Kick-off: folding camera quadcopter drone

We build finished drones and their spares for toy brands, with our own tool room and assembly lines. Parts may therefore be made to our drawings wherever that beats the catalogue. The brands want a small folding camera quadcopter for beginners who film on holiday and fly at home. Plan for 100,000 a year.

What it must do:

- Folded, with its propellers on, it goes into the brands' existing pouch, 210 x 150 x 70 mm inside. It folds by hand, with 1 to 3 N at the end of each arm, and the arms stay where they are put.
- Take-off mass is 160 g. At 250 g it would leave its legal class, so that limit is absolute.
- It flies for 9 minutes (0.15 h) on one 3.7 V pack, at an average of 20 W.
- The user changes the pack without tools and cannot put it in upside down. The pack charges outside the drone, from a 5 V micro USB cable.
- It holds its place hands-off indoors, where there is no satellite signal.
- The main camera tilts from level to straight down in flight, within 2 s. The picture goes to a phone.
- Control and picture reach 50 m in the open. The pilot must be able to read the drone's outline at dusk.
- Children will be near it. A blocked propeller must lose its drive within 0.5 s.
- The user can change a propeller with a small cross-head screwdriver.

It is flown in dry, calm weather and carries nothing but its own cameras. Processes and suppliers are open.

The designer's answer:

**Lift from 20 watts**

Mass comes first. My tally of the pieces is about 182 g, so I size the drive for that and not for the 160 g we want. Each rotor then carries 45.5 g in hover.

For a given lift, rotor power rises as the diameter shrinks. I take a 144 mm propeller that gives 69 g at 5,800 rpm for 7.1 mN m. Hover needs 5,800 x √(45.5/69) = 4,700 rpm. I estimate 5.3 A from the pack, of which 0.5 A feeds the electronics: 5.3 x 3.7 = 19.6 W. A 76 mm propeller straight on the motor would need 4.8 x 3.7 x 144/76 = 34 W for the rotors, or 30 W after saving the gears' losses. It loses.

The large propeller cannot sit on the motor's shaft either. A 10 x 20 mm coreless motor gives 0.72 mN m/A, so 7.1 mN m would take 10 A, and it is rated for 2.3 A. An 11-tooth brass pinion and a 60-tooth acetal gear, module 0.3, give 5.45:1. At 3.7 V and full throttle the rotor turns at 5,700 rpm and takes 6.9 mN m. The motor gives 6.9/5.45/0.9 = 1.4 mN m, about 2.2 A with its idle current. Thrust is 4 x 66 = 264 g, or 1.45 times the weight.

**Folding 144 mm propellers into a pouch**

The rotors stand 154 mm apart lengthwise and about 184 mm across, which leaves 10 mm between the front and rear discs. Arms 80 mm long swing on vertical pivots, so thrust cannot fold them.

If all four arms folded at one level, front and rear pods would have to fit between the pivots. Even with arms shortened to 62 mm, straight out to the rotors, that takes a body about 168 mm long, and mass is my tightest target. I set the front arms 13.8 mm higher instead. They fold back first and the rear ones fold forward beneath them, so the body stays 136.5 mm long.

Rigid two-blade propellers fail: laid lengthwise on the folded arms they span 249 mm. So each blade swings on its own pivot, 8 mm from the rotor's axis. It opens by its own pull, about 12 N at 6,200 rpm, and gives way when it hits something.

Each arm's root lies between a lug of the top shell and a lug of the bottom shell, round a 6.4 mm moulded post. A screw through the post draws the lugs together. An acetal leaf, 1.1 mm thick on a 19.5 mm span, drops its nose into notches in the root. It lets go at about 0.15 N m, which is 1.9 N at the rotor. The motor's peak reaction of 0.017 N m cannot shift it. A heel on the root meets the shell when the arm is open.

**A gear mesh in a plastic pod**

One bracket of glass-filled nylon holds the motor and both 2 x 5 x 2.5 bearings. A single mould thus sets the centre distance, 10.65 mm plus 0.04 for running clearance. The motor stands shaft down beside the rotor shaft, in a tower with cooling slots. The bearings are 22.4 mm apart. Thrust passes from the gear's hub into the lower bearing, which is seated against a ledge.

**Pack, deck and sensors**

The cell is 57 x 9 x 25 mm, 1.2 Ah. Lying flat, its pack would be about 30 mm wide in a body 36 mm wide inside. That leaves 3 mm a side, too little for the 3.8 mm posts under the electronics' deck. So the cell stands on edge in a pack 22 mm wide. The pack slides in from the tail and latches with a tongue in its floor, which one finger lifts. Two keels under the pack pass only through the belly's finger notch, so it goes in one way up.

The flight board lies on a deck over the pack, on silicone pads. A wall at the front and a hoop at the rear stiffen the deck, to keep its sway above the rotors' 78 to 103 Hz, which a vibration test has yet to show. For hands-off hover the board has an inertial sensor and a barometer, and a second camera looks down through the belly.

The main camera sits in a nylon barrel on trunnions, turned by a 0.02 N m servo through a 30:32 gear pair. The barrel weighs about 4 g. Even 5 mm off balance it needs only 0.2 mN m.

**Current and leads**

Each arm carries four 0.8 mm leads, for the motor and a white lamp, in a channel under the beam. They pass round the pivot post with 12 mm of slack, and folding takes 8 mm. Every motor has a current shunt. The firmware limits a motor to 5 A and stops all four if one draws more than its trip current for 0.2 s. A fixed trip at 3.5 A would miss a motor blocked at idle: motor, leads and switch have 0.465 ohm, so below 3.5 x 0.465 = 1.6 V it draws less and would keep its drive. The trip current must therefore fall with the throttle, to half of what a blocked motor would draw, and at most 3.5 A. This isn't in the model yet: its wiring notes still give the fixed 3.5 A. Idle is to be set at 0.5 V, the least that a running motor gets. There a blocked motor draws 0.5/0.465 = 1.08 A and the trip is at 0.54 A. A turning one draws 0.3 A: 0.25 A to run free and 1.95 x (880/5,700)² = 0.05 A for its propeller at 880 rpm. In hover, at about 2.7 V, the trip is at 2.7/0.465/2 = 2.9 A against 1.6 A, and at full throttle at 3.5 A against 2.2 A. The arm plugs carry 5.5 A and the battery plug 20 A, behind a 15 A fuse. All arm plugs share one pin-out, so a swap does no damage and shows up in the hover test. The two antennas are 31 mm wires, a quarter wave at 2.4 GHz, inside plastic shells that let the signal out.

**Making 100,000**

At this volume every plastic piece earns a steel mould. Shells, arms, deck and pack are ABS, with walls of 0.9 to 1.4 mm. Blades are polypropylene, the main gears, servo gear and leaves acetal. Almost everything draws straight up or down: vents lie where mould halves meet, and slides form the tail's opening in each shell, the lamp's window in each arm and the cross hole in each hub. The rotor shaft is cut from stainless wire, knurled, drilled and ground. Pads are die-cut. Motors, pinions, bearings, servo, cameras, video module, cell, connectors and screws are bought.

**Assembly and service**

Drives are built and their mesh checked on the bench, then screwed into the pods from below. The bottom shell takes the cameras, servo, clamp and video board. The arms drop onto their posts, their leads are laid, and the leaves go in over them. Deck, flight board and plugs follow, then the top shell, held by six screws from below. Propellers go on next, and the closed battery pack slides in last. A cross screw frees a whole propeller and a pivot screw at each blade frees the blades, all with cross recesses.

**Check against the brief**

The model doesn't yet have the lighter drone that the mass calls for, nor the falling trip current: it still shows the 182 g drone with the fixed trip.

- Pouch: met. Folded, with the blades laid along the arms, it measures about 186 x 131 x 59 mm, against 210 x 150 x 70 mm inside the pouch. The blades swing freely, so the user has to lay them.
- Folding: 1.9 N by calculation, to be tested. The notches hold an arm open and folded; in between only friction does, and whether it keeps an arm where it is put has to be tried with the drone on edge.
- Mass: 160 g is missed by 14%, at an estimated 182 g. The 250 g limit is met. Walls of 0.9 to 1.4 mm will hardly shed 22 g, so it would take a smaller frame, cell and drive, worked out afresh. Question to the buyer, to be answered before release: do the brands want that, or may the drone weigh 182 g?
- Flight time: 9 minutes use 5.3 x 0.15 = 0.8 Ah of 1.2. Met by calculation, to be tested in flight.
- Power: steady hover takes 19.6 W, only 2% under the 20 W, so the average over a real flight is to be tested.
- Pack: met for tool-free change by the finger latch, one way up by the keels, and micro USB through the pack's floor.
- Hands-off hover, 50 m range, the Wi-Fi picture on a phone and visibility at dusk: to be tested.
- Camera tilt: level to straight down at 60°/s takes 1.5 s of the 2 s allowed. Met.
- Blocked propeller: the 0.5 s is missed at low throttle with the fixed trip, so the firmware must get the falling one before release. With that, by calculation the cut-off comes after 0.2 s from idle to full throttle, as the trip current always lies between what a turning and a blocked motor draw. Tests with a blocked propeller from idle upward have to prove it, and normal starts must not trip it.
- Propeller change: met, as one screw with a cross recess frees it.

Some weak spots stay open. A thrust margin of 1.45 leaves little for gusts; only a lighter drone or a stronger drive raises it. The front pods clear the open rear arms by 0.4 mm as they fold, while hinge play lets an arm sag about 1 mm, so a 2 mm bevel round the pod's floor has to ride over. If it catches on moulded samples, the front pods must rise by the missing 0.6 mm. Slack in the tilt gears is about 1° at the camera, which may show in the picture; if it does, the barrel needs a light spring to take it up. The blades' trailing edge is 0.6 mm thick for the mould's sake, which costs some efficiency. Charging at 0.25 A takes about 5 hours.

design.py (build123d, millimetres) builds the pieces and their assembly, and ends with product, the parts list, where each made piece names the folder of its shop programs. Its other words: bodies: what moves as one, the first standing still; joins: how the copies of a body hold; joints: a tree, each at 0 in the pose drawn; stops: copies that meet at the end of a range; couples: gears, screws, belts and cables; cables: drawn only; order: each copy with the way it comes from, and how far; show: about six seconds of the product at work; bends: pressed aside as the other moves; limbs: a latch, tab or flap that bends as part of its piece; yearly: how many are made in a year; spec: the ratings, loads, sizes and flows of such a product; drives: what moves each axis; tools: tool points with their payload; balances: it walks, flies, swims or balances; tolerances: datums, sizes and fits that matter, by piece. Part 1 of 3:

FILE: design.py
"""Folding camera quadcopter with four geared brushed motors. The nose points to -x, the right side is +y."""
import functools
import math

from build123d import *


SKIN, WALL, LUG_WALL, RIB = 1.2, 1.0, 1.4, 0.9  # the body's shells and their ribs; arms and deck; the hinges' lugs; ribs of the smaller pieces, the least that ABS fills
ROOF_WALL, POD_WALL = 1.1, 0.9  # the arched roof and the pods are stiff by their shape
DRAFT, RIB_DRAFT, SHUT_OFF, PLAY, HINGE_PLAY = 1.0, 0.6, 3.0, 0.2, 0.1
INSIDE_R, ROOT_R = 0.5, 0.3  # where walls meet; at the roots of ribs and bosses

# Thread-forming screws as (diameter, length); pilot holes are 0.8 of the diameter
SMALL_SCREW, SHELL_SCREW, CROSS_SCREW, COVER_SCREW, POD_SCREW = (1.4, 5), (1.7, 6), (1.2, 5), (1.4, 5), (1.4, 10)
SMALL_PILOT, SMALL_CLEAR, SMALL_BOSS, SUNK_HEAD = 1.1, 1.7, 3.2, 2.8
SHELL_PILOT, SHELL_CLEAR, SHELL_BOSS, WELL_BORE, WELL_D, WELL_FLOOR = 1.35, 2.0, 3.8, 3.4, 5.2, 1.2

# Body
NOSE, TAIL, BELLY, TOP = -67, 69.5, 8, 58.3
FLANK = ((-64, 16.8), (0, 19.2), (65.5, 16.8))
END_HALF, CORNER_R, EDGE_R, BELLY_CHAMFER = 11.6, 2.5, 1.2, 1.2
ROOF_R_FRONT, ROOF_R_REAR, CROWN_R = 175, 265, 54
CHIN = ((NOSE - 1, 15.5), (-57, BELLY))
TAIL_RISE, MOUTH_X, MOUTH_FOOT, MOUTH_TOP = ((59, BELLY), (TAIL + 1, 13.2)), 67.5, 10, 52
RIB_HALVES, RIB_CENTRE, RIB_W, RIB_H, RIB_TAPER, RIB_END = (15.6, 12.8, 10, 7.2), -9, 1.0, 0.35, 1.8, 66.8
VENT_X, VENT_PITCH, VENT_ROW, VENT_SIZE = -56.6, 4.2, 2.8, (2.2, 1.2)
VENT_COLUMNS = ((0, 5.6), (1.4, 7), (0, 8.4), (1.4, 9.8), (0, 11.2), (7, 12.6), (8.4, 14), (9.8, 12.6), (11.2, 14))  # first and last y
BUTTON_X, BUTTON_SIZE, BUTTON_CORNER, BUTTON_COLLAR, BUTTON_TRAVEL, BUTTON_PLAY = 22.5, (10, 8), 1.6, 55, 0.25, 0.4
SKID_X, SKID_Y, SKID_LONG = -38, 10, 16  # two skids carry the nose
BELLY_VENTS, BELLY_VENT_LONG, BELLY_VENT_ROWS = (-2, 17, 36), 17, ((3.7, 5.6), (10.8, 2.4))  # x; length; y and width under and beside the battery
NOSE_SCREW, NOSE_PILOT_TOP, CLAMP_T = (-47, 12.5, 33), 49.1, 1.2  # these screws also hold the camera clamp
LOCATING_RIBS = (1, 58)

# Arm hinges: x of the pivot, level of the arm's underside, angle of the open arm from the body's line, level of the pod's underside
PIVOT_Y, ARM_LONG, ARM_HALF, ARM_HIGH = 29.5, 80, 7.45, 7.6
FRONT = dict(x=-26, level=25.8, spread=51, pod=20, way=-1, pad_foot=13, fold=123.7)
REAR = dict(x=28, level=12, spread=52, pod=15.5, way=1, pad_foot=BELLY, fold=122.3)
LUG_HALF, LUG_OUT, LUG_R, UPPER_LUG, LOWER_LUG = 7.4, 37, 3, 5.4, 3.8
PAD_Y, PAD_HALF, PAD_RISE, WINDOW_HALF = 23, 9.9, 6.6, 8.7
PIVOT_D, EYE_HUB, EYE_RIBS, SPIGOT = 6.4, 8.6, (80, 140, 200, 265), 1.5
LEAF_SEAT = 1.4
STOP_WALL, HEEL, STOP_Y = 6.3, 8.6, 22.75  # from the pivot along the body, the start of the open stop and the end of the arm's heel; the stop's face
LEAF, LEAF_SPAN, LEAF_Y, LEAF_LIFT, KEY_Y = (22, 1.1, 6), 19.5, 18.9, 0.2, 17.6  # detent
DETENT_HALF, DETENT_R, DETENT_FLANK, NOTCH_R, PRELOAD = 1.3, 0.5, 60, 6.85, 0.25  # it lets go at about 0.15 N m

SEAM_FRONT, SEAM_REAR = (h["level"] + ARM_HIGH + HINGE_PLAY for h in (FRONT, REAR))
SEAM_NOSE, SEAM_MID = 26, 30
SEAM = ((-44, SEAM_NOSE), (-41, SEAM_FRONT), (-10, SEAM_FRONT), (-8, SEAM_MID), (6, SEAM_MID), (10, 27.5), (10.8, SEAM_REAR), (47, SEAM_REAR), (53, SEAM_MID))

# Arm and pod, about the rotor's axis: x outward, z = 0 at the pod's underside
ARM_CHAMFER, SLOT, SLOT_W, SLOT_DEEP = 1.4, (-64, -25), 4.4, 2.6
CASE_IN, CASE_OUT, CASE_HALF, CASE_R, CASE_CHAMFER = -12, 14, 12, 48, 2
CASE_ARCH, CASE_ARCH_R = (-2.5, 20.8), 38  # x and z of the crown of the gear case's roof
POD_RIM, FRONT_BEVEL, REAR_BEVEL = 2.5, 2, 1.2  # the floor is a dish, whose bevel carries a front pod over the rear arm as it folds
TOWER_IN, TOWER_OUT, TOWER_HALF, TOWER_TOP, TOWER_CHAMFER, TOWER_BLEND = -18, 6.8, 7.9, 29.5, 2.4, 1.6
COLLAR_D, COLLAR_TOP, GUARD_HOLE = 9.3, 30.2, (9, 2.2)
SIDE_VENTS, SIDE_VENT_FOOT, END_VENTS, END_VENT_FOOT, VENT_W = (-6.5, -12.8), 22, 2.4, 4, 1.7
LAMP_SIZE, LAMP_Z, LAMP_BOARD, LAMP_BACK, LAMP_PADS = (15, 5.4), 10.5, (18.4, 8.2, 1), 9.9, 10
POD_SCREWS, END_SCREW_X, END_BOSS, END_SINK = ((-8.2, 7.8), (-8.2, -7.8)), 11.05, 3, 0.5
COVER_ENDS, COVER_SCREWS, COVER_HALF, COVER_WINDOW, BRACES = (-72, -18.2), (-68.5, -21.2), 6.25, (12.6, 6.4), 4
LEAD_D, LEADS_Y, LEADS_Z, GRIP = 0.8, 4.6, 1.9, (1.5, 1.6)  # the four leads in the channel, and the notches that grip them
LEAD_CLIP = (-3.5, 5.6, 21)  # a fork in the tower holds the lamp's leads above the motor's sleeve
FOOT_X, FOOT_ROOT, FOOT_TIP = -1.5, (15, 5.6), (4.8, 3.6)

# Rotor drive. The motor gives 0.72 mN m/A and has 0.38 ohm; its leads and switch add 0.085, the pack 0.04; the mesh passes 90%.
# The propeller takes 7.1 mN m for 69 g at 5,800 rpm, so a cell at 3.7 V gives 5,700 rpm and 4 x 66 g, 1.45 times the weight.
MODULE, PINION_TEETH, GEAR_TEETH, SHIFT, BACKLASH = 0.3, 11, 60, 0.25, 0.04
MOTOR_X = -(MODULE * (PINION_TEETH + GEAR_TEETH) / 2 + 0.04)
MOTOR_D, MOTOR_L, MOTOR_SHAFT, MOTOR_STUB, MOTOR_FACE, MOTOR_GRIP = 10, 20, 1.0, 5, 6.3, 0.09
PINION_W, PINION_GRIP, GEAR_Z, GEAR_W, GEAR_CAP = 3.5, 0.02, 2.0, 2.0, 0.5
PINION_Z = MOTOR_FACE - MOTOR_STUB  # pressed on until the shaft's end meets the flat anvil
BEARING = (2, 5, 2.5)  # MR52
GEAR_BORE, BEARING_GRIP = 1.98, 0.05
GEAR_BORE_BAND, KNURL_BAND, SEAT_BAND, SLEEVE_BAND = [-0.09, 0.02], [-0.02, 0.02], [-0.04, 0.04], [-0.09, 0.01]  # limits of the press fits; the crush ribs share the sleeve's
BRACKET_Z, COLUMN_D, SLEEVE_WALL, SLEEVE_TOP, SLEEVE_END = MOTOR_FACE - WALL, 6.8, 0.9, 16, -16.5
SHAFT_D, SHAFT_ENDS, SHAFT_CHAMFER, SHAFT_FLAT, CROSS_HOLE, KNURL_D, KNURL_TOP, END_PLAY = 2, (2.3, 36.6), 0.3, 0.75, 1.25, 2.08, 5, 0.15

# Propeller
BLADE_PIVOT, HUB_HALF, HUB_Z, HUB_DECK, HUB_TOP, PLATE_TOP = 8, 2.9, 32, 33.3, 36.9, 39.2
HUB_CORE, HUB_NECK, POST_D, EYE_D, CROSS_Z = 6.6, 5, 3, 6.2, 35
BLADE_Z, BLADE_LONG, BLADE_FOLD = (HUB_DECK + HUB_TOP) / 2, 64, 112
BLADE_ROWS = (  # from the pivot; leading and trailing edge across; their heights; thickness; camber
    (1.8, 2.2, -2.2, 0, 0, 2.4, 0), (4.5, 4.2, -4.2, 0.4, -0.5, 2.0, 0.1), (7.2, 6.4, -6.2, 1.0, -1.9, 1.6, 0.4),
    (10.5, 7.7, -8.2, 1.3, -3.3, 1.4, 0.7), (14, 7.9, -9.6, 1.3, -4.1, 1.3, 0.9), (18, 7.8, -9.7, 1.1, -4.4, 1.2, 0.9),
    (26, 7.4, -8.9, 0.4, -4.6, 1.1, 0.8), (39, 6.7, -7.5, -0.9, -4.8, 1.1, 0.7), (52, 5.8, -6.1, -2.1, -5.0, 1.0, 0.5), (65, 4.8, -4.7, -3.2, -5.2, 1.0, 0.4))
BLADE_CREST, BLADE_EDGE = 0.25, 0.6  # where along the chord the blade is thickest; the trailing edge's land

# Corners: hinge, side, hand (1 turns anticlockwise from above), angle of the hub at rest, angles of its two blades
CORNERS = {
    "front left": (FRONT, -1, -1, 72, (-61, -69)), "front right": (FRONT, 1, 1, 87, (-64, -86)),
    "rear left": (REAR, -1, 1, 24, (-1, 20)), "rear right": (REAR, 1, -1, 10, (22, 1))}

# Battery pack
PACK_IN, PACK_HALF, PACK_FLOOR, PACK_TOP, PACK_WALL, LID_WALL, PACK_LEAD_IN, PACK_R = -12, 11, 13.4, 43, 1.0, 0.9, 1.5, 1.6
CELL, CELL_X, CELL_Z, CELL_PLAY = (57, 9, 25), -1, 15.7, 0.5  # with its protection board
CELL_PAD, CELL_LINER, CELL_PAD_R, PAD_SQUEEZE, CELL_RIBS, PACK_PEGS = (30, 20, 3), (50, 12, 1.6), 2, 1.0, (17, 37), (2, 33)
CHARGER, CHARGER_X, CHARGER_Z, CELL_LEAD_Z, LEAD_PITCH = (18.5, 25, 0.8), -6.2, 15.1, 29, 4.6  # the USB socket's mouth lies 1.1 inside the pack
CHARGE_LIGHT = (7.2, 2)  # y and size of its window, in the seam
SOCKET, SOCKET_Z, PLUG, BLADE_PITCH = (10, 6), 37.5, (5, 12), 2.5
LATCH_ROOT, LATCH_END, LATCH_HALF, LATCH_LIFT = 50, 65.5, 8.7, 5.8
BARB, BARB_H, BARB_Y, PULL_RIDGE, GRIP_HALF, GRIP_RIBS = (59.2, 64), 1.1, 6.9, 2.4, 5.5, (56, 58.5, 61)
FINGER_NOTCH, RAIL_Y, KEEL, KEEL_Y, GUIDE_X = 49, 7.5, (8, 1, 2.8), 6.4, 58
PACK_VENTS, PACK_VENT_SIZE, PACK_VENT_Y = (10, 26.5, 42), (6, 1.2), 8.4  # they lie beside the cell, not over it

# Deck and flight board
DECK_Z, DECK_ENDS, DECK_LEGS, LEG_HALF, DECK_FOOT, DECK_SCREW_Y, SKIRT, HOOP_TOP = 43.3, (-32, 49), (-21, 43.5), 3.7, 14.5, 14.3, 40, 46.2
BOARD, BOARD_X, BOARD_Z, BOARD_PAD = (74, 31, 0.8), 4, 46.5, (6, 1)
BOARD_SPIGOT, BOARD_HOLE, WASHER_HEAD = 3.1, 3.3, (4.2, 0.3)
BOARD_SCREWS = [(x, s * 12.9) for x in (-13, 21) for s in (-1, 1)]
ARM_PLUG, SERVO_PLUG, VIDEO_PLUG, SWITCH = (9.2, 12, 2), (2.9, 5, 6.3), (2.9, 6, 6.3), (6, 3.5, 5)
ARM_PLUG_AT, SERVO_PLUG_X, VIDEO_PLUG_X, ANTENNA_AT = (32.7, 8.3), -19.5, -10, (35.5, 0)
ARM_PITCH, ARM_POLES = 2, ("lamp minus", "motor minus", "motor plus", "lamp plus")  # pins 1 to 4, alike on all four arms

# Cameras
TILT_X, TILT_Z, BARREL_R, BARREL_HALF, TRUNNION_D, SADDLE_Y = -55, 21, 9.5, 7, 4, 9.5
TILT_MODULE, TILT_TEETH, SERVO_TEETH, TILT_GEAR_W = 0.5, 32, 30, 2.2
SERVO_X = TILT_X + TILT_MODULE * (TILT_TEETH + SERVO_TEETH) / 2 + 0.05
SERVO, SERVO_Y, SERVO_DROP, SERVO_SHAFT, SERVO_FLAT, SERVO_GRIP, CRADLE_TOP = (8, 15, 16), 5.5, 4, 3.9, 1.45, 0.04, 27
LENS_D, LENS_OUT, SENSOR, BARREL_SCREW, BARREL_PIN, LEAD_ANGLE = 7, 11, (3, 8.5), (4.9, 0), (0.5, 6.6), 45
FLOW_X, FLOW_Z, FLOW_SCREW_Y = -22.3, 14, 7.5
VIDEO_X, VIDEO, VIDEO_Z = -29.6, (1, 24, 29), 13
ANTENNA = (0.8, 31)  # a quarter wave at 2.4 GHz

SIDES = (-1, 1)
CUT, KEEP = Mode.SUBTRACT, Mode.INTERSECT
FROM_FLOOR = (Align.CENTER, Align.CENTER, Align.MIN)


def lean(height, angle=DRAFT):
    return abs(height) * math.tan(math.radians(angle))


def outline(points, radius=0):
    """A corner is (x, y), or (x, y, radius) if it is rounded on its own."""
    with BuildSketch() as sketch:
        with BuildLine():
            Polyline(*(p[:2] for p in points), close=True)
        make_face()
        if radius:
            fillet(sketch.vertices(), radius)
        for x, y, r in (p for p in points if len(p) > 2):
            fillet(sketch.vertices().sort_by_distance((x, y, 0))[0], r)
    return sketch.sketch


def drawn(sketch, z0, z1, angle=DRAFT):
    """The sketch at z0, narrowing by its draft toward z1."""
    way = math.copysign(1, z1 - z0)
    with BuildPart() as prism:
        extrude(Pos(0, 0, z0) * sketch, abs(z1 - z0), dir=(0, 0, way))
        draft([f for f in prism.faces() if abs(f.normal_at().Z) < 0.5], Plane((0, 0, z0), z_dir=(0, 0, way)), angle)
    return prism.part


def rib(x0, x1, y0, y1, root, tip, angle=RIB_DRAFT):
    """A block that has these sizes at its tip and grows toward its root."""
    (x0, x1), (y0, y1), g = sorted((x0, x1)), sorted((y0, y1)), lean(tip - root, angle)
    return drawn(outline([(x0 - g, y0 - g), (x1 + g, y0 - g), (x1 + g, y1 + g), (x0 - g, y1 + g)]), root, tip, angle)


def post(x, y, d, root, tip, angle=RIB_DRAFT):
    """A boss or core pin of diameter d at its tip."""
    plane = Plane((x, y, root), z_dir=(0, 0, tip - root))
    if not angle:
        return Solid.make_cylinder(d / 2, abs(tip - root), plane)
    return Solid.make_cone(d / 2 + lean(tip - root, angle), d / 2, abs(tip - root), plane)


def across(profile, half=60):
    """A side view (x, z) drawn through from y = -half to half."""
    with BuildPart() as prism:
        with BuildSketch(Plane.XZ.offset(-half)):
            add(outline(profile))
        extrude(amount=2 * half, dir=(0, -1, 0))
    return prism.part


def lengthwise(profile, x0, x1):
    """An end view (y, z) drawn through from x0 to x1."""
    with BuildPart() as prism:
        with BuildSketch(Plane.YZ.offset(x0)):
            add(outline(profile))
        extrude(amount=x1 - x0, dir=(1, 0, 0))
    return prism.part


def both_sides(solid):
    return [solid, solid.mirror(Plane.XZ)]


def creases(solid, edges=None, hollow=True):
    """Of these edges, or of all, those at which the solid's faces meet in an inside corner, or else in an outside one."""
    sides = {}
    for face in solid.faces():
        for edge in face.edges():
            sides.setdefault(edge, []).append((face, edge))
    found = []
    for edge in sides if edges is None else edges:
        if len(sides.get(edge, ())) == 2:
            (face, run), (other, _) = sides[edge]
            middle = run.position_at(0.5)
            turn = face.normal_at(middle).cross(other.normal_at(middle)).dot(run.tangent_at(0.5))
            if (-turn if hollow else turn) > 0.1:
                found.append(edge)
    return ShapeList(found)


def gear_outline(module, teeth, backlash, shift=0.0):
    """Involute teeth of 20 degrees, one of them on +x; the profile's shift is in modules."""
    pitch, angle = module * teeth / 2, math.radians(20)
    base, tip, root = pitch * math.cos(angle), pitch + (1 + shift) * module, pitch - (1.25 - shift) * module
    involute = lambda r: math.tan(math.acos(base / r)) - math.acos(base / r)
    half = lambda r: ((math.pi / 2 + 2 * shift * math.tan(angle)) * module - backlash) / (2 * pitch) + involute(pitch) - involute(max(r, base))
    at = lambda r, a: (r * math.cos(a), r * math.sin(a))
    foot, step = max(root, base), 2 * math.pi / teeth
    with BuildSketch() as wheel:
        with BuildLine():
            for a in (k * step for k in range(teeth)):
                for s in SIDES:
                    ThreePointArc(*(at(r, a + s * half(r)) for r in (foot, (foot + tip) / 2, tip)))
                    if foot > root:
                        Line(at(root, a + s * half(foot)), at(foot, a + s * half(foot)))
                Line(at(tip, a - half(tip)), at(tip, a + half(tip)))
                Line(at(root, a + half(foot)), at(root, a + step - half(foot)))
        make_face()
    return wheel.sketch


# Body: every solid takes an inset, 0 for the outside and SKIN for the room inside


@functools.cache
def body_plan(inset):
    with BuildSketch() as plan:
        with BuildLine():
            for s in SIDES:
                flank = ThreePointArc(*((x, s * y) for x, y in FLANK))
                Polyline(flank @ 0, (NOSE, s * END_HALF))
                Polyline(flank @ 1, (TAIL, s * END_HALF))
            for x in (NOSE, TAIL):
                Line((x, -END_HALF), (x, END_HALF))
        make_face()
        fillet(plan.vertices(), CORNER_R)
        if inset:
            offset(amount=-inset)
    return plan.sketch


@functools.cache
def roof(inset):
    """All that lies under the arched and crowned top."""
    half = 26
    drop = CROWN_R - math.sqrt(CROWN_R ** 2 - half ** 2)
    with BuildPart() as arch:
        for x in range(-75, 76, 15):
            r = ROOF_R_FRONT if x < 0 else ROOF_R_REAR
            rise = math.sqrt(r * r - x * x)
            z = TOP - r + rise - inset * r / rise
            with BuildSketch(Plane.YZ.offset(x)):
                with BuildLine():
                    Spline((-half, z - drop - inset * 0.12), (0, z), (half, z - drop - inset * 0.12))
                    Polyline((half, z - drop - inset * 0.12), (half, -10), (-half, -10), (-half, z - drop - inset * 0.12))
                make_face()
        loft()
    return arch.part


@functools.cache
def upper_hull(inset):
    with BuildPart() as hull:
        add(drawn(body_plan(inset), SEAM_REAR, TOP + 2))
        add(roof(min(inset, ROOF_WALL)), mode=KEEP)
        fillet(hull.faces().sort_by(Axis.Z)[-1].edges(), INSIDE_R if inset else EDGE_R)
    return hull.part


@functools.cache
def lower_hull(inset):
    with BuildPart() as hull:
        add(drawn(body_plan(inset), SEAM_FRONT, BELLY + inset))
        if not inset:
            chamfer(hull.edges().group_by(Axis.Z)[0], BELLY_CHAMFER * 0.6)
        for (x0, z0), (x1, z1) in (CHIN, TAIL_RISE):
            slope = (z1 - z0) / (x1 - x0)
            up = inset * math.hypot(1, slope)
            add(across([(x0 - 6, z0 + up - 6 * slope), (x1 + 6, z1 + up + 6 * slope), (x1 + 6, -5), (x0 - 6, -5)]), mode=CUT)
        if inset:
            fillet([e for e in creases(hull.part, hollow=False) if e.center().Z < SEAM_NOSE], INSIDE_R)
    return hull.part


def pad_plan(hinge, inset):
    """The pad on the flank, which blends into it at both ends."""
    x, half, y = hinge["x"], PAD_HALF - inset * 0.45, PAD_Y - inset
    right = [(half, y), (half + 3, y - 3.6), (half + 8.5, y - 5.6), (half + 8.5, y - 9)]
    with BuildSketch() as plan:
        add(outline([(x + u, v) for u, v in right] + [(x - u, v) for u, v in right[::-1]]))
        fillet(plan.vertices().group_by(Axis.Y)[-2], 4 + inset)
        fillet(plan.vertices().group_by(Axis.Y)[-1], 2 - inset)
    return plan.sketch


def lug_plan(hinge, inset):
    with BuildSketch() as plan:
        with Locations((hinge["x"], LUG_OUT - inset)):
            Rectangle(2 * (LUG_HALF - inset), LUG_OUT - 20 - inset * 0.5, align=(Align.CENTER, Align.MAX))
        fillet(plan.vertices().group_by(Axis.Y)[-1], LUG_R - inset)
    return plan.sketch


def upper_housing(hinge, inset):
    """The shoulder on the flank and the lug over an arm's root, on the right side."""
    seam = hinge["level"] + ARM_HIGH + HINGE_PLAY
    deck, top, y = seam + UPPER_LUG - inset * LUG_WALL / SKIN, seam + UPPER_LUG + PAD_RISE - inset, PAD_Y - inset
    with BuildPart() as shoulder:
        add(drawn(pad_plan(hinge, inset - lean(SEAM_FRONT - SEAM_NOSE)), seam - (SEAM_FRONT - SEAM_NOSE), top + 3))
        with BuildSketch(Plane.YZ.offset(hinge["x"])):
            add(outline([(y + 0.5, deck), (y - 1.1, top), (10, top + 3), (10, top + 9), (30, top + 9), (30, deck)]))
            fillet(vertices().sort_by_distance((y - 1.1, top, 0))[0], 3 - inset)
        extrude(amount=30, both=True, mode=CUT)
    with BuildPart() as lug:
        add(drawn(lug_plan(hinge, inset), seam, deck + 4.4))
        with BuildSketch(Plane.YZ.offset(hinge["x"])):
            add(outline([(y + 0.9, deck), (45, deck), (45, deck + 10), (y - 3.1, deck + 10)]))
            fillet(vertices().sort_by_distance((y, deck, 0))[0], 3.5 + inset)
        extrude(amount=20, both=True, mode=CUT)
        fillet([e for e in lug.edges() if deck - 0.01 < e.bounding_box().min.Z < deck + 4 and e.center().Y > 21
                and (abs(e.center().X - hinge["x"]) > 1 or e.center().Y > PIVOT_Y + LUG_R)], INSIDE_R if inset else 0.8)
    return [shoulder.part, lug.part]


def lower_housing(hinge, inset):
    """The pad on the flank and the lug under an arm's root, on the right side."""
    seam, rim, foot = hinge["level"] + ARM_HIGH + HINGE_PLAY, hinge["level"] - HINGE_PLAY, hinge["pad_foot"] + inset
    with BuildPart() as pad:
        add(drawn(pad_plan(hinge, inset), seam, foot))
        if hinge["pad_foot"] > BELLY:
            add(lengthwise([(17 - inset, foot - 0.5), (24 - inset, foot + 7), (30, foot + 7), (30, 0), (17 - inset, 0)], hinge["x"] - 30, hinge["x"] + 30), mode=CUT)
    lug_wall = inset * LUG_WALL / SKIN
    with BuildPart() as lug:
        add(drawn(lug_plan(hinge, lug_wall), rim, rim - LOWER_LUG + lug_wall))
        if inset:
            fillet([e for e in lug.edges().group_by(Axis.Z)[0] if e.center().Y > PAD_Y], INSIDE_R)
    return [pad.part, lug.part]


def hinge_window(hinge):
    """The open arm's heel meets the wall on one side of it, the folded arm's flank the edge on the other."""
    x, way, level = hinge["x"], hinge["way"], hinge["level"]
    window = rib(x - WINDOW_HALF, x + WINDOW_HALF, LEAF_Y + LEAF[1], 2 * LUG_OUT, level + ARM_HIGH + HINGE_PLAY, level - HINGE_PLAY, SHUT_OFF)
    return window.cut(rib(x + way * STOP_WALL, x + way * 15, LEAF_Y - 2, STOP_Y, level - 1, level + ARM_HIGH + HINGE_PLAY))


@functools.cache
def under_seam(reach=120):
    return across([(-reach, SEAM_NOSE), *SEAM, (reach, SEAM_MID), (reach, -reach), (-reach, -reach)], reach)


def bay_mouth(tip, reach=TAIL + 4):
    """The tail's opening, which the battery's end fills; it widens aft, the way that its slide is drawn."""
    half, seam = PACK_HALF + PLAY, SEAM_MID - math.copysign(1, tip - SEAM_MID)
    narrow = half - lean(tip - seam, RIB_DRAFT)
    return Plane.YZ * drawn(outline([(-half, seam), (half, seam), (narrow, tip), (-narrow, tip)]), MOUTH_X + 0.1, reach, -SHUT_OFF)


def camera_opening():
    return rib(NOSE - 4, TILT_X + 6, -BARREL_HALF - 0.3, BARREL_HALF + 0.3, 0, SEAM_NOSE, SHUT_OFF)


def finger_notch():
    """Open to the tail, so that the finger which lifts the latch also draws the pack out."""
    front = [(FINGER_NOTCH - lean(BELLY, SHUT_OFF), 0), (FINGER_NOTCH + lean(PACK_FLOOR - BELLY, SHUT_OFF), PACK_FLOOR)]
    return rib(FINGER_NOTCH - 1, TAIL + 4, -RAIL_Y, RAIL_Y, 0, PACK_FLOOR) & across([*front, (TAIL + 4, PACK_FLOOR), (TAIL + 4, 0)])


def button_plan(grow):
    with BuildSketch() as plan:
        with Locations((BUTTON_X, 0)):
            Rectangle(BUTTON_SIZE[0] + 2 * grow, BUTTON_SIZE[1] + 2 * grow)
        chamfer(plan.vertices(), BUTTON_CORNER + 0.6 * grow)
    return plan.sketch


def rib_plan(half):
    """The outline of one of the top's U-shaped ribs."""
    with BuildSketch() as plan:
        with BuildLine():
            ThreePointArc((RIB_CENTRE, half), (RIB_CENTRE - half, 0), (RIB_CENTRE, -half))
            for s in SIDES:
                TangentArc((RIB_CENTRE, s * half), (TAIL + 3, s * (half - RIB_TAPER)), tangent=(1, 0))
            Line((TAIL + 3, half - RIB_TAPER), (TAIL + 3, RIB_TAPER - half))
        make_face()
    return plan.sketch


@functools.cache
def top_ribs():
    with BuildPart() as ribs:
        with BuildSketch(Plane.XY.offset(44)):
            for half in RIB_HALVES:
                add(rib_plan(half + RIB_W / 2))
                add(rib_plan(half - RIB_W / 2), mode=CUT)
            with Locations((RIB_END - RIB_W, 0)):
                Rectangle(RIB_W, 2 * (RIB_HALVES[-1] - RIB_TAPER))
            add(body_plan(1.99), mode=KEEP)
        extrude(amount=20)
        add(roof(-RIB_H), mode=KEEP)
    return ribs.part


def vent_places():
    return sorted({(VENT_X + k * VENT_PITCH, round(s * (first + j * VENT_ROW), 1)) for k, (first, last) in enumerate(VENT_COLUMNS)
                   for j in range(round((last - first) / VENT_ROW) + 1) for s in SIDES})


def wells():
    """Screws that hold the shells together: x, y, and the level at which the bosses meet."""
    return [(h["x"], s * PIVOT_Y, h["level"] + ARM_HIGH + HINGE_PLAY - SPIGOT) for h in (FRONT, REAR) for s in SIDES] + [(NOSE_SCREW[0], s * NOSE_SCREW[1], NOSE_SCREW[2]) for s in SIDES]


def trunnion_seat():
    return Solid.make_cylinder(TRUNNION_D / 2 + 0.1, 26, Plane((TILT_X, -13, TILT_Z), z_dir=(0, 1, 0)))


def make_top_shell():
    with BuildPart() as inside:  # bosses and guides
        add([post(x, y, SHELL_BOSS - 0.4, TOP, z + CLAMP_T) for x, y, z in wells()[4:]])
        add(both_sides(rib(GUIDE_X, MOUTH_X - 0.1, KEEL_Y - SKIN / 2, KEEL_Y + SKIN / 2, MOUTH_TOP, DECK_Z)))  # they lead the pack under the deck, and meet its keels if it is upside down
        add(across([(MOUTH_X - 5, DECK_Z - 0.3), (MOUTH_X + 1, DECK_Z + 1.7), (MOUTH_X + 1, DECK_Z - 0.3)], 2 * KEEL_Y), mode=CUT)
        extrude(Pos(0, 0, BUTTON_COLLAR) * button_plan(PLAY + SKIN), 5, dir=(0, 0, 1))
        add(roof(WALL / 2), mode=KEEP)
    with BuildPart() as shell:
        add(upper_hull(0))
        add(top_ribs())
        for hinge in (FRONT, REAR):
            for solid in upper_housing(hinge, 0):
                add(both_sides(solid))
        add(upper_hull(SKIN), mode=CUT)
        for hinge in (FRONT, REAR):
            for solid in upper_housing(hinge, SKIN):
                add(both_sides(solid), mode=CUT)
        add(under_seam(), mode=CUT)
        add(bay_mouth(MOUTH_TOP), mode=CUT)
        add(inside.part)
        for hinge in (FRONT, REAR):  # a boss enters each pivot post; two keys hold the leaf down and take a share of the stops' load
            x, z = hinge["x"], hinge["level"] + ARM_HIGH + HINGE_PLAY
            ceiling, keys = z + UPPER_LUG + PAD_RISE + 3, [(x + s * (LEAF[0] / 2 - SKIN), x + s * LEAF[0] / 2) for s in SIDES]
            with BuildPart(mode=Mode.PRIVATE) as ribs:
                add(rib(x - SKIN / 2, x + SKIN / 2, LEAF_Y + LEAF[1], PIVOT_Y - 1, ceiling, z))
                add([rib(*key, KEY_Y, PAD_Y, ceiling, z) for key in keys])
                shoulder, lug = upper_housing(hinge, WALL / 2)
                add(shoulder.fuse(lug), mode=KEEP)
            add(both_sides(ribs.part))
            add(both_sides(post(x, PIVOT_Y, SHELL_BOSS, z + UPPER_LUG - WALL / 2, z - SPIGOT)))
            for key in keys:
                add(both_sides(rib(*key, KEY_Y, LEAF_Y + LEAF[1] + 0.1, z, z - SPIGOT + 0.1)))
        add([post(x, y, SHELL_PILOT, z, z + SPIGOT + UPPER_LUG - SKIN, 0) for x, y, z in wells()[:4]], mode=CUT)
        add([post(x, y, SHELL_PILOT - 0.2, z + CLAMP_T, NOSE_PILOT_TOP) for x, y, z in wells()[4:]], mode=CUT)
        with BuildSketch(Plane.XY.offset(44)):
            with Locations(*vent_places()):
                SlotOverall(*VENT_SIZE)
        extrude(amount=20, mode=CUT)
        extrude(Pos(0, 0, BUTTON_COLLAR - 1) * button_plan(PLAY), 10, dir=(0, 0, 1), mode=CUT)
    return shell.part


def servo_cradle(floor):
    """Two deep channels, whose crush ribs set the servo's distance from the camera; its shaft lies in a slot."""
    (x0, x1), (y0, y1), gap = (SERVO_X - SERVO[0] / 2, SERVO_X + SERVO[0] / 2), (SERVO_Y - SERVO[1], SERVO_Y), 0.1
    out, bead, seat = gap + LUG_WALL, 0.5 - SERVO_GRIP, TILT_Z - SERVO_DROP
    beads = [*((x, y) for x in (x0 - bead, x1 + bead) for y in (y0 + 2, y1 - 2)), *((x, y) for x in (x0 + 1.3, x1 - 1.3) for y in (y0 - bead, y1 + bead))]
    with BuildPart() as cradle:
        add(rib(x0 - out, x1 + out, y0 - out, y1 + out, floor, CRADLE_TOP))
        add(rib(x0 - gap, x1 + gap, y0 - gap, y1 + gap, CRADLE_TOP + 1, floor), mode=CUT)
        add([rib(SERVO_X - SKIN / 2, SERVO_X + SKIN / 2, *ends, floor, seat) for ends in ((y0 - 0.5, y0 + 3), (y1 - 3, y1 + 0.5))])
        for x, y in beads:
            add([post(x, y, 1, floor, seat), post(x, y, 1, seat, CRADLE_TOP - 1.5, 0), post(x, y, 0.5, CRADLE_TOP - 1.5, CRADLE_TOP - 0.55, 14.5)])
        add(rib(SERVO_X - 2.1, SERVO_X + 2.1, y1 - 0.5, y1 + 2, CRADLE_TOP + 1, TILT_Z - 2.6), mode=CUT)
        add(rib(x0 - 3, x1 + 3, y0 + 3.2, y1 - 3.2, CRADLE_TOP + 1, floor + 4), mode=CUT)
    return cradle.part


def make_bottom_shell():
    floor, rail = BELLY + WALL / 2, PACK_FLOOR - PLAY
    with BuildPart() as inside:
        add(both_sides(rib(PACK_IN - 4.5, BARB[0] - 1.1, RAIL_Y - 0.1, RAIL_Y + WALL, floor, rail + 6)))  # the rails' raised ends take a hard push on the pack
        add(rib(PACK_IN - 0.25, TAIL + 1, -PACK_HALF, PACK_HALF, rail + 7, rail), mode=CUT)
        add(both_sides(rib(TILT_X - 3.6, TILT_X + 3.6, SADDLE_Y, SADDLE_Y + SKIN, floor, TILT_Z)))
        add(trunnion_seat(), mode=CUT)
        add(servo_cradle(floor))
        add(rib(SERVO_X - 2, SERVO_X + 2, SADDLE_Y, SADDLE_Y + SKIN, floor, TILT_Z - 2.6))  # keeps the gear on the servo's shaft
        add(both_sides(rib(VIDEO_X - SKIN - 0.1, VIDEO_X + VIDEO[0] + SKIN + 0.1, VIDEO[1] / 2 - 1.5, VIDEO[1] / 2 + SKIN + 0.15, floor, VIDEO_Z + 4)))
        add(rib(VIDEO_X - 0.1, VIDEO_X + VIDEO[0] + 0.1, -VIDEO[1] / 2 - 0.15, VIDEO[1] / 2 + 0.15, VIDEO_Z + 5, VIDEO_Z), mode=CUT)
        for s in SIDES:
            add(post(FLOW_X, s * FLOW_SCREW_Y, SMALL_BOSS, floor, FLOW_Z))
            add([post(x, s * DECK_SCREW_Y, SHELL_BOSS, floor, DECK_FOOT) for x in DECK_LEGS])
            add(post(NOSE_SCREW[0], s * NOSE_SCREW[1], WELL_D, floor, NOSE_SCREW[2]))
        add(lower_hull(WALL / 2), mode=KEEP)
    with BuildPart() as ties:
        add(both_sides(rib(BARB[0] - 2, TAIL, RAIL_Y - 0.2, LATCH_HALF + 0.3, floor, rail)))
        add(rib(BARB[0] - 3, BARB[1] + 0.15, -PACK_HALF, PACK_HALF, PACK_FLOOR, PACK_FLOOR - BARB_H - 0.3), mode=CUT)  # the latch's barbs drop in here, and catch
        for x, y, top in ((*NOSE_SCREW[:2], SEAM_NOSE), *((x, DECK_SCREW_Y, DECK_FOOT) for x in DECK_LEGS)):  # ribs tie the bosses to the wall
            add(both_sides(rib(x - SKIN / 2, x + SKIN / 2, y, PAD_Y, floor, top - 0.3)))
        add(lower_hull(WALL / 2), mode=KEEP)
        for x in LOCATING_RIBS:  # ribs that rise past the seam and place the top shell
            y = (body_plan(0) & Edge.make_line((x, 0), (x, 30))).bounding_box().max.Y - SKIN
            add(both_sides(rib(x, x + SKIN, y - 1.8, y - 0.35, floor, SEAM_MID + 1.5)))
            add(both_sides(rib(x, x + SKIN, y - 1, y + 0.1, floor + 1, SEAM_MID - 0.2)))
    with BuildPart() as shell:
        add(lower_hull(0))
        for hinge in (FRONT, REAR):
            for solid in lower_housing(hinge, 0):
                add(both_sides(solid))
        add(lower_hull(SKIN), mode=CUT)
        for hinge in (FRONT, REAR):
            for solid in lower_housing(hinge, SKIN):
                add(both_sides(solid), mode=CUT)
        add(under_seam(), mode=KEEP)
        add(inside.part)
        fillet([e for e in creases(shell.part, shell.edges(Select.LAST)) if e.bounding_box().max.Z < rail - 1], ROOT_R)
        add(ties.part)
        for hinge in (FRONT, REAR):
            x, z = hinge["x"], hinge["level"]
            seam, tray = z + ARM_HIGH + HINGE_PLAY, z - HINGE_PLAY - LOWER_LUG + WALL / 2
            with BuildPart(mode=Mode.PRIVATE) as seats:  # the stops' walls, and a pocket behind them for each end of the detent leaf
                for s in SIDES:
                    add(rib(x + s * LEAF_SPAN / 2, x + s * 15, LEAF_Y - LEAF_SEAT, PAD_Y, BELLY, z + LEAF_LIFT + LEAF[2] - 0.1))
                    add(rib(x + s * (STOP_WALL if s == hinge["way"] else WINDOW_HALF - 0.1), x + s * 15, LEAF_Y + LEAF[1], PAD_Y, BELLY, seam))
                add(lower_housing(hinge, WALL / 2)[0].fuse(lower_hull(WALL / 2)), mode=KEEP)
            add(both_sides(seats.part))
            add(both_sides(rib(x - LEAF[0] / 2 - 0.15, x + LEAF[0] / 2 + 0.15, LEAF_Y, LEAF_Y + LEAF[1] + PLAY, seam, z + LEAF_LIFT)), mode=CUT)
            add(both_sides(hinge_window(hinge)), mode=CUT)
            add(both_sides(post(x, PIVOT_Y, PIVOT_D, tray, seam)))
            fillet([e for e in creases(shell.part, shell.edges(Select.LAST)) if e.geom_type == GeomType.CIRCLE], INSIDE_R)
            add(both_sides(post(x, PIVOT_Y, SHELL_BOSS + 0.15, seam + 1, seam - SPIGOT)), mode=CUT)
        for s in SIDES:
            for z, size in ((floor, (SKID_LONG, 2.2)), (0, (SKID_LONG / 2, 1.8))):
                with BuildSketch(Plane.XY.offset(z)), Locations((SKID_X, s * SKID_Y)):
                    SlotOverall(*size)
            loft(ruled=True)
            fillet(creases(shell.part, shell.edges(Select.LAST)), INSIDE_R)
        add([bay_mouth(MOUTH_FOOT), camera_opening(), finger_notch()], mode=CUT)
        for x, y, z in wells():
            add([post(x, y, WELL_BORE, 0, z - WELL_FLOOR), post(x, y, SHELL_CLEAR, z - 2, z + 1, 0)], mode=CUT)
        for s in SIDES:
            add(post(FLOW_X, s * FLOW_SCREW_Y, SMALL_PILOT, FLOW_Z, FLOW_Z - 4.8, 0), mode=CUT)
            add([post(x, s * DECK_SCREW_Y, SMALL_PILOT, DECK_FOOT, DECK_FOOT - 4.8, 0) for x in DECK_LEGS], mode=CUT)
        with BuildSketch(Plane.XY.offset(BELLY - 1)):
            with Locations((FLOW_X, 0)):
                Circle(LENS_D / 2)
            for y, wide in BELLY_VENT_ROWS:
                with Locations(*((x, s * y) for x in BELLY_VENTS for s in SIDES)):
                    SlotOverall(BELLY_VENT_LONG, wide)
        extrude(amount=SKIN + 1.5, mode=CUT)
    return shell.part


def make_button():
    with BuildPart() as button:
        extrude(Pos(0, 0, BUTTON_COLLAR - 1) * button_plan(0), 5, dir=(0, 0, 1))
        add(roof(0), mode=KEEP)
        extrude(Pos(0, 0, BUTTON_COLLAR - BUTTON_PLAY) * button_plan(0.9), SKIN, dir=(0, 0, -1))  # the flange has play under its collar
        add(drawn(button_plan(-SKIN), BUTTON_COLLAR - 2, TOP) & roof(SKIN), mode=CUT)
        add(post(BUTTON_X, 0, 2.4, BUTTON_COLLAR + 1.8, BOARD_Z + BOARD[2] + SWITCH[2]))
    return button.part


def detent_plan(long):
    """The detent's nose, and the notch that it drops into: its round tip at the origin, pointing to +y."""
    flank = math.radians(DETENT_FLANK)
    apex = DETENT_R * (1 / math.cos(flank) - 1)
    shoulder = apex - DETENT_HALF * math.tan(flank)
    with BuildSketch() as plan:
        add(outline([(0, apex), (-DETENT_HALF, shoulder), (-DETENT_HALF, -long), (DETENT_HALF, -long), (DETENT_HALF, shoulder)]))
        fillet(plan.vertices().sort_by(Axis.Y)[-1], DETENT_R)
    return plan.sketch


def make_detent_leaf():
    """A flat spring whose nose drops into the notches of an arm's root; the nose's ends lead the arm in."""
    tip, high = PIVOT_Y - NOTCH_R + PRELOAD - LEAF_Y, LEAF[2]
    with BuildPart() as leaf:
        extrude(Pos(0, tip) * detent_plan(tip), high, dir=(0, 0, 1))
        add(lengthwise([(0, 0), (tip - 0.6, 0), (tip + 0.2, 0.8), (tip + 0.2, high - 0.8), (tip - 0.6, high), (0, high)], -2, 2), mode=KEEP)
        Box(*LEAF, align=(Align.CENTER, Align.MIN, Align.MIN))
    return leaf.part


# Arms


def beam_plan(hinge, inset):
    """The root is round but for a square heel on +y, which lies on the body's pad when the arm is open."""
    face = PIVOT_Y - STOP_Y - lean(ARM_HIGH + HINGE_PLAY, RIB_DRAFT) + lean(max(arm_level(hinge), 0), RIB_DRAFT)
    with BuildSketch() as plan:
        with Locations((-ARM_LONG, 0)):
            Circle(ARM_HALF - inset)
            Rectangle(ARM_LONG + CASE_IN + 2 + inset, 2 * (ARM_HALF - inset), align=(Align.MIN, Align.CENTER))
            if not inset:
                Rectangle(HEEL, face, rotation=hinge["spread"], align=(Align.MIN, Align.MIN))
    return plan.sketch


def case_plan(inset):
    with BuildSketch() as plan:
        Rectangle(60, 60)
        for s in SIDES:
            with Locations((0, s * (CASE_HALF - CASE_R))):
                Circle(CASE_R - inset, mode=KEEP)
        with Locations(Location((CASE_OUT - CASE_R, 0), 180)):
            Circle(CASE_R - inset, mode=KEEP)
        with Locations((CASE_IN + inset, 0)):
            Rectangle(40, 40, align=(Align.MIN, Align.CENTER), mode=KEEP)
        fillet([v for v in plan.vertices() if abs(v.Y) > 5], 2.6 - 0.3 * inset)
    return plan.sketch


def case_walls(inset):
    return drawn(case_plan(inset), POD_RIM, TOWER_TOP)


def tower_plan(inset):
    with BuildSketch() as plan:
        with Locations((TOWER_IN + inset, 0)):
            Rectangle(TOWER_OUT - TOWER_IN - 2 * inset, 2 * (TOWER_HALF - inset), align=(Align.MIN, Align.CENTER))
        chamfer(plan.vertices(), TOWER_CHAMFER - inset / 2)
    return plan.sketch


def arm_level(hinge):
    """The beam's underside above its pod's."""
    return hinge["level"] - hinge["pod"]


def arm_solids(hinge, inset):
    """Beam, gear case and motor tower: their skin, or with an inset the room inside, whose corners are round."""
    level = arm_level(hinge)
    low = min(level, 0)
    with BuildPart() as beam:
        add(drawn(beam_plan(hinge, inset), low, level + ARM_HIGH - inset, RIB_DRAFT))
        if inset:
            fillet([e for e in beam.edges().group_by(Axis.Z)[-1] if e.center().X < CASE_IN], ARM_CHAMFER)
        else:
            chamfer(beam.edges().group_by(Axis.Z)[-1], ARM_CHAMFER)
    with BuildPart() as case:
        add(case_walls(inset))
        with Locations((CASE_ARCH[0], 0, CASE_ARCH[1] - CASE_ARCH_R)):
            Cylinder(CASE_ARCH_R - inset, 3 * CASE_HALF, rotation=(90, 0, 0), mode=KEEP)
        chamfer(case.faces().sort_by(Axis.Z)[-1].edges(), CASE_CHAMFER - inset / 2)
        if inset:
            fillet([e for e in creases(case.part, hollow=False) if e.bounding_box().min.Z > POD_RIM + PLAY], INSIDE_R)
    with BuildPart() as tower:
        add(drawn(tower_plan(inset), low, TOWER_TOP - inset))
        chamfer(tower.edges().group_by(Axis.Z)[-1], TOWER_CHAMFER - inset / 2)
        if inset:
            fillet([e for e in creases(tower.part, hollow=False) if e.center().Z > low + PLAY], INSIDE_R)
    return [beam.part, case.part, tower.part]


def under_arm(hinge, reach=140):
    """All that lies below the arm's open underside."""
    level = arm_level(hinge)
    x = TOWER_IN - 0.1 if level > 0 else CASE_IN
    return across([(-reach, level), (x - lean(level - POD_RIM, SHUT_OFF), level), (x, POD_RIM), (reach, POD_RIM), (reach, -reach), (-reach, -reach)], reach)


def arm_slot(hinge, grow, angle=DRAFT):
    top = arm_level(hinge) + ARM_HIGH
    with BuildSketch() as plan:
        with Locations((sum(SLOT) / 2, 0)):
            RectangleRounded(SLOT[1] - SLOT[0] + 2 * grow, SLOT_W + 2 * grow, 1 + grow)
    with BuildPart() as slot:
        add(drawn(plan.sketch, top - grow / 2, top - SLOT_DEEP - grow, angle))
        fillet(slot.edges().group_by(Axis.Z)[0], INSIDE_R + grow)
    return slot.part


def tower_vents(hinge):
    """Cooling slots beside and behind the motor."""
    foot = arm_level(hinge) + ARM_HIGH + END_VENT_FOOT
    side = [rib(x - VENT_W / 2, x + VENT_W / 2, TOWER_HALF - 1.7, TOWER_HALF + 1, TOWER_TOP + 1, SIDE_VENT_FOOT, SHUT_OFF) for x in SIDE_VENTS]
    end = rib(TOWER_IN - 1, TOWER_IN + 1.3, END_VENTS - 0.45, END_VENTS + 0.45, TOWER_TOP + 1, foot, SHUT_OFF)
    return [half for vent in (*side, end) for half in both_sides(vent)]


def lamp_window(grow=0.0, x0=CASE_OUT - 2.4, x1=CASE_OUT + 2):
    with BuildPart() as window:
        with BuildSketch(Plane.YZ.offset(x0)):
            with Locations((0, LAMP_Z)):
                RectangleRounded(LAMP_SIZE[0] + 2 * grow, LAMP_SIZE[1] + 2 * grow, 0.8)
        extrude(amount=x1 - x0)
    return window.part


def notch_angles(hinge):
    """Where the detent's nose stands on the root, open and folded."""
    return [90 + hinge["spread"] + fold for fold in (0, hinge["fold"])]


def channel(hinge):
    """The pockets under the beam. Between them stand the eye with its ribs, the cover's bosses, and the braces that keep the beam
    from twisting: a zigzag, a prop behind the folded stop and a wall under the tower."""
    level, first, last, side = arm_level(hinge), COVER_SCREWS[0], sum(SLOT) - COVER_SCREWS[0], ARM_HALF - 0.75
    bay, root, foot, end = (last - first) / BRACES, level + ARM_HIGH, level - 1, TOWER_IN + RIB / 2
    zigzag = [(first - 2.1, -side), (first, 0), *((first + (k + 0.5) * bay, side * (-1) ** k) for k in range(BRACES)), (last, 0), (end, 0)]
    lines = [*zip(zigzag, zigzag[1:]), ((-ARM_LONG, 0), (first, 0)), ((end, -ARM_HALF), (end, ARM_HALF))]
    with BuildPart() as room:
        add(arm_solids(hinge, WALL)[0])
        add(rib(-2 * ARM_LONG, end, -CASE_HALF, CASE_HALF, root, level - PLAY, 0), mode=KEEP)
        add(arm_slot(hinge, WALL), mode=CUT)
        for a, b in lines:
            add(Pos(*a) * Rot(0, 0, math.degrees(math.atan2(b[1] - a[1], b[0] - a[0]))) * rib(0, math.dist(a, b), -RIB / 2, RIB / 2, root, foot), mode=CUT)
        add(rib(-ARM_LONG - 0.5, COVER_ENDS[0] - 0.3, -ARM_HALF, 1.8 - ARM_HALF, root, foot), mode=CUT)  # the wall is thicker where the folded stop loads it
        add([post(-ARM_LONG, 0, EYE_HUB, root, foot), *(post(x, 0, SMALL_BOSS, root, foot) for x in COVER_SCREWS)], mode=CUT)
        add([Pos(-ARM_LONG, 0) * Rot(0, 0, a) * rib(0, ARM_HALF, -SKIN / 2, SKIN / 2, root, foot) for a in EYE_RIBS], mode=CUT)
    pockets = []
    for solid in room.solids():
        with BuildPart() as pocket:
            add(solid)
            fillet([e for e in creases(pocket.part, hollow=False) if e.center().Z > level], ROOT_R)
        pockets.append(pocket.part)
    with BuildPart() as recess:  # for the cover and the floor's tongue
        add(drawn(beam_plan(hinge, WALL), min(level, 0), level + WALL + 0.1, RIB_DRAFT))
        add(rib(-2 * ARM_LONG, COVER_ENDS[0] - 0.3, -CASE_HALF, CASE_HALF, root, foot), mode=CUT)
    return [*pockets, recess.part]

def arm(hinge):
    """An arm that opens toward +y."""
    level, board_top = arm_level(hinge), LAMP_Z + LAMP_BOARD[1] / 2 + 0.15
    top = level + ARM_HIGH
    clip_x, clip_y, clip_z = LEAD_CLIP
    with BuildPart() as inside:  # bosses for the bracket, seats for the lamp board, a keeper over the motor and a fork for the lamp's leads
        add([post(x, y, SMALL_BOSS, TOWER_TOP, MOTOR_FACE) for x, y in POD_SCREWS])
        add(both_sides(rib(POD_SCREWS[0][0] - RIB / 2, POD_SCREWS[0][0] + RIB / 2, POD_SCREWS[0][1], CASE_HALF, CASE_ARCH[1], MOTOR_FACE + PLAY)))
        add(rib(TOWER_IN, MOTOR_X - MOTOR_D / 2 + 1.2, -RIB / 2, RIB / 2, TOWER_TOP, MOTOR_FACE + MOTOR_L + PLAY))
        add(both_sides(rib(LAMP_BACK - 0.2 - RIB, LAMP_BACK - 0.2, 6.5, CASE_HALF, CASE_ARCH[1], MOTOR_FACE - 1)))
        add(both_sides(rib(LAMP_BACK - 0.5, CASE_OUT, 6.6, 6.6 + RIB, CASE_ARCH[1], board_top)))
        add(rib(clip_x - RIB / 2, clip_x + RIB / 2, clip_y - 1.8, TOWER_HALF - 0.6, TOWER_TOP, clip_z - 1))
        add(rib(clip_x - 1, clip_x + 1, clip_y - GRIP[0] / 2, clip_y + GRIP[0] / 2, clip_z - 2, clip_z + 0.4, SHUT_OFF), mode=CUT)
        with BuildPart(mode=Mode.PRIVATE) as within:
            add(arm_solids(hinge, WALL / 2)[1:])
        add(within.part, mode=KEEP)
    with BuildPart() as link:
        add(arm_solids(hinge, 0))
        add(post(0, 0, COLLAR_D, TOWER_TOP - 2.5, COLLAR_TOP, SHUT_OFF))
        add(across([(TOWER_IN - TOWER_BLEND - 0.2, top - 0.2), (TOWER_IN + 0.6, top - 0.2), (TOWER_IN + 0.6, top + TOWER_BLEND + 0.6)], TOWER_HALF - TOWER_CHAMFER - 0.2))
        add(arm_solids(hinge, POD_WALL)[1:], mode=CUT)
        for room in channel(hinge):
            add(room, mode=CUT)
        add(under_arm(hinge), mode=CUT)
        add(inside.part)
        add(arm_slot(hinge, 0), mode=CUT)
        add(rib(COVER_SCREWS[0], TOWER_IN + 1.6, LEADS_Y - GRIP[0] / 2, LEADS_Y + GRIP[0] / 2, level, level + LEADS_Z + GRIP[1] / 2, SHUT_OFF), mode=CUT)
        add([post(x, 0, SMALL_BOSS - PLAY, level + WALL + PLAY, level + WALL) for x in COVER_SCREWS])
        add(post(-ARM_LONG, 0, PIVOT_D + PLAY, level - 1, top + PLAY), mode=CUT)
        for a in notch_angles(hinge):
            add(Pos(-ARM_LONG, 0) * Rot(0, 0, a + 90) * Pos(0, 0.05 - NOTCH_R) * drawn(detent_plan(2), top + 1, level - 1, RIB_DRAFT), mode=CUT)
        add([post(x, 0, SMALL_PILOT, level, level + COVER_SCREW[1] + 0.6, 0) for x in COVER_SCREWS], mode=CUT)
        add([post(x, y, SMALL_PILOT, MOTOR_FACE, POD_SCREW[1] + 0.6, 0) for x, y in POD_SCREWS], mode=CUT)
        add(post(0, 0, COLUMN_D + 0.15, TOWER_TOP - 3, COLLAR_TOP + 1), mode=CUT)
        add(post(GUARD_HOLE[0], 0, GUARD_HOLE[1], CASE_ARCH[1] - 4, CASE_ARCH[1] + 1, 0), mode=CUT)
        add(tower_vents(hinge), mode=CUT)
        add(lamp_window(), mode=CUT)
    return link.part


def mirrored(piece):
    with BuildPart() as twin:
        add(piece)
        mirror(about=Plane.XZ, mode=Mode.REPLACE)
    return twin.part


@functools.cache
def make_front_right_arm():
    return arm(FRONT)


def make_front_left_arm():
    return mirrored(make_front_right_arm())


@functools.cache
def make_rear_left_arm():
    return arm(REAR)


def make_rear_right_arm():
    return mirrored(make_rear_left_arm())


def sunk_hole(x, y, top, sink=0.0):
    """A clearance hole from z = 0 up, countersunk below; the head lies so far under the face."""
    with BuildPart() as hole:
        add(post(x, y, SMALL_CLEAR, 0, top, 0))
        with Locations((x, y, sink)):
            Cone(SUNK_HEAD / 2, SMALL_CLEAR / 2, (SUNK_HEAD - SMALL_CLEAR) / 2, align=FROM_FLOOR)
        if sink:
            add(post(x, y, SUNK_HEAD, 0, sink, 0))
    return hole.part


def make_wire_cover():
    """Holds the leads in the channel under an arm; windows beside them save weight."""
    with BuildPart() as cover:
        with BuildSketch():
            with Locations((sum(COVER_ENDS) / 2, 0)):
                RectangleRounded(COVER_ENDS[1] - COVER_ENDS[0], 2 * COVER_HALF, 0.6)
                with GridLocations(COVER_WINDOW[0] + 1.5, 0, 3, 1):
                    RectangleRounded(*COVER_WINDOW, 1.5, mode=CUT)
        extrude(amount=WALL)
        add([sunk_hole(x, 0, WALL) for x in COVER_SCREWS], mode=CUT)
    return cover.part


def pod_dish(hinge, inset):
    """The floor's bevelled dish, under the gear case and in front also under the tower: its skin, or with an inset the room inside."""
    dishes = []
    for plan in (case_plan(inset), tower_plan(inset))[:2 if arm_level(hinge) > 0 else 1]:
        with BuildPart() as dish:
            extrude(Pos(0, 0, inset) * plan, POD_RIM - PLAY / 2 + inset, dir=(0, 0, 1))
            chamfer(dish.edges().group_by(Axis.Z)[0], (FRONT_BEVEL if hinge is FRONT else REAR_BEVEL) - 0.5 * inset)
            if inset:
                fillet([e for e in creases(dish.part, hollow=False) if e.center().Z < POD_RIM + inset], INSIDE_R)
        dishes.append(dish.part)
    return dishes


def pinion_gap():
    """The rear dish is open toward the arm."""
    return rib(CASE_IN - 2, CASE_IN + 3, -COVER_HALF, COVER_HALF, POD_RIM + 1, WALL, SHUT_OFF)


def pod_floor(hinge):
    """Closes a pod from below and clamps the motor bracket; a third screw holds its outer end. The rear one carries the foot."""
    level, end, rim = arm_level(hinge), COVER_ENDS[1] + PLAY, POD_RIM - PLAY / 2
    with BuildPart() as seat:
        add([post(END_SCREW_X, 0, SUNK_HEAD + 1.6, WALL / 2, GEAR_Z - 0.5), post(END_SCREW_X, 0, END_BOSS, WALL / 2, POD_RIM)])
        add(rib(END_SCREW_X, CASE_OUT, -END_BOSS / 2 + 0.1, END_BOSS / 2 - 0.1, WALL / 2, rim))
        add(pod_dish(hinge, WALL / 2)[0], mode=KEEP)
    with BuildPart() as plate:
        add(pod_dish(hinge, 0))
        add(pod_dish(hinge, WALL), mode=CUT)
        if level > 0:
            add(across([(end + 0.1, level + WALL), (end + 0.05, rim - PLAY), (end + 0.8, rim - 1), (end + 1.9, rim - 0.8), (end + 1.15, rim - 0.05, INSIDE_R), (end + 0.1 + WALL, level + WALL)], COVER_HALF - 0.8))
        else:
            add(rib(CASE_IN - 2, CASE_IN + PLAY, -CASE_HALF, CASE_HALF, POD_RIM, -1, 0), mode=CUT)
            add(pinion_gap(), mode=CUT)
            add(across([(CASE_IN + 2.6, 0), (CASE_IN + 0.4, 0, INSIDE_R), (CASE_IN + 0.2, level, INSIDE_R + WALL), (end, level), (end, level + WALL), (CASE_IN - 0.8, level + WALL, INSIDE_R),
                        (CASE_IN - 0.6, WALL), (CASE_IN + 2.6, WALL)], COVER_HALF))
            for inset, top, mode in ((0, 0, Mode.ADD), (WALL, WALL, CUT)):
                for z, (long, wide) in ((top, FOOT_ROOT), (inset * 4 - hinge["pod"], FOOT_TIP)):
                    with BuildSketch(Plane.XY.offset(z)), Locations((FOOT_X, 0)):
                        RectangleRounded(long - 2 * inset + (2.4 * inset if z < 0 else 0), wide - 2 * inset + (0.4 * inset if z < 0 else 0), 1.5 - 0.7 * inset)
                loft(ruled=True, mode=mode)
            fillet([e for e in creases(plate.part) if abs(e.center().X - FOOT_X) < FOOT_ROOT[0] / 2 + PLAY and abs(e.center().Y) < FOOT_ROOT[1]], INSIDE_R)
        add([post(x, y, SMALL_BOSS + 0.3, WALL - 0.2, BRACKET_Z) for x, y in POD_SCREWS])
        fillet([e for e in creases(plate.part) if any(math.dist((x, y), tuple(e.center())[:2]) < SMALL_BOSS - 1 for x, y in POD_SCREWS)], ROOT_R)
        add(seat.part)
        add([*(sunk_hole(x, y, BRACKET_Z) for x, y in POD_SCREWS), sunk_hole(END_SCREW_X, 0, POD_RIM, END_SINK)], mode=CUT)
    return plate.part


def make_front_pod_floor():
    return pod_floor(FRONT)


def make_rear_pod_floor():
    return pod_floor(REAR)


def led_room():
    """The lens's back is hollow and open below: the LED and the solder joints of both leads slide up into it."""
    back, half, foot = LAMP_BACK + LAMP_BOARD[2], LAMP_PADS / 2 + 1.4, LAMP_Z - LAMP_SIZE[1] / 2 + 0.1
    return [lengthwise([(-half, foot - 2), (half, foot - 2), (half, top), (-half, top)], back - 1, face) for top, face in ((LAMP_Z + LAMP_SIZE[1] / 2 - 1, back + 1.3), (foot, CASE_OUT - WALL))]


def make_lamp_lens():
    back = LAMP_BACK + LAMP_BOARD[2]
    with BuildPart() as lens:
        add(lamp_window(0.8, back, CASE_OUT))
        add(case_walls(POD_WALL + 0.05), mode=KEEP)
        with BuildPart(mode=Mode.PRIVATE) as pane:
            add(lamp_window(-0.1, back))
            add(case_walls(0), mode=KEEP)
        add(pane.part)
        add(led_room(), mode=CUT)
    return lens.part


def board_blank(long, wide, thick, holes=()):
    with BuildPart() as board:
        with BuildSketch():
            RectangleRounded(long, wide, 1)
            for x, y, d in holes:
                with Locations((x, y)):
                    Circle(d / 2, mode=CUT)
        extrude(amount=thick)
    return board.part


def make_lamp_board():
    return board_blank(*LAMP_BOARD)
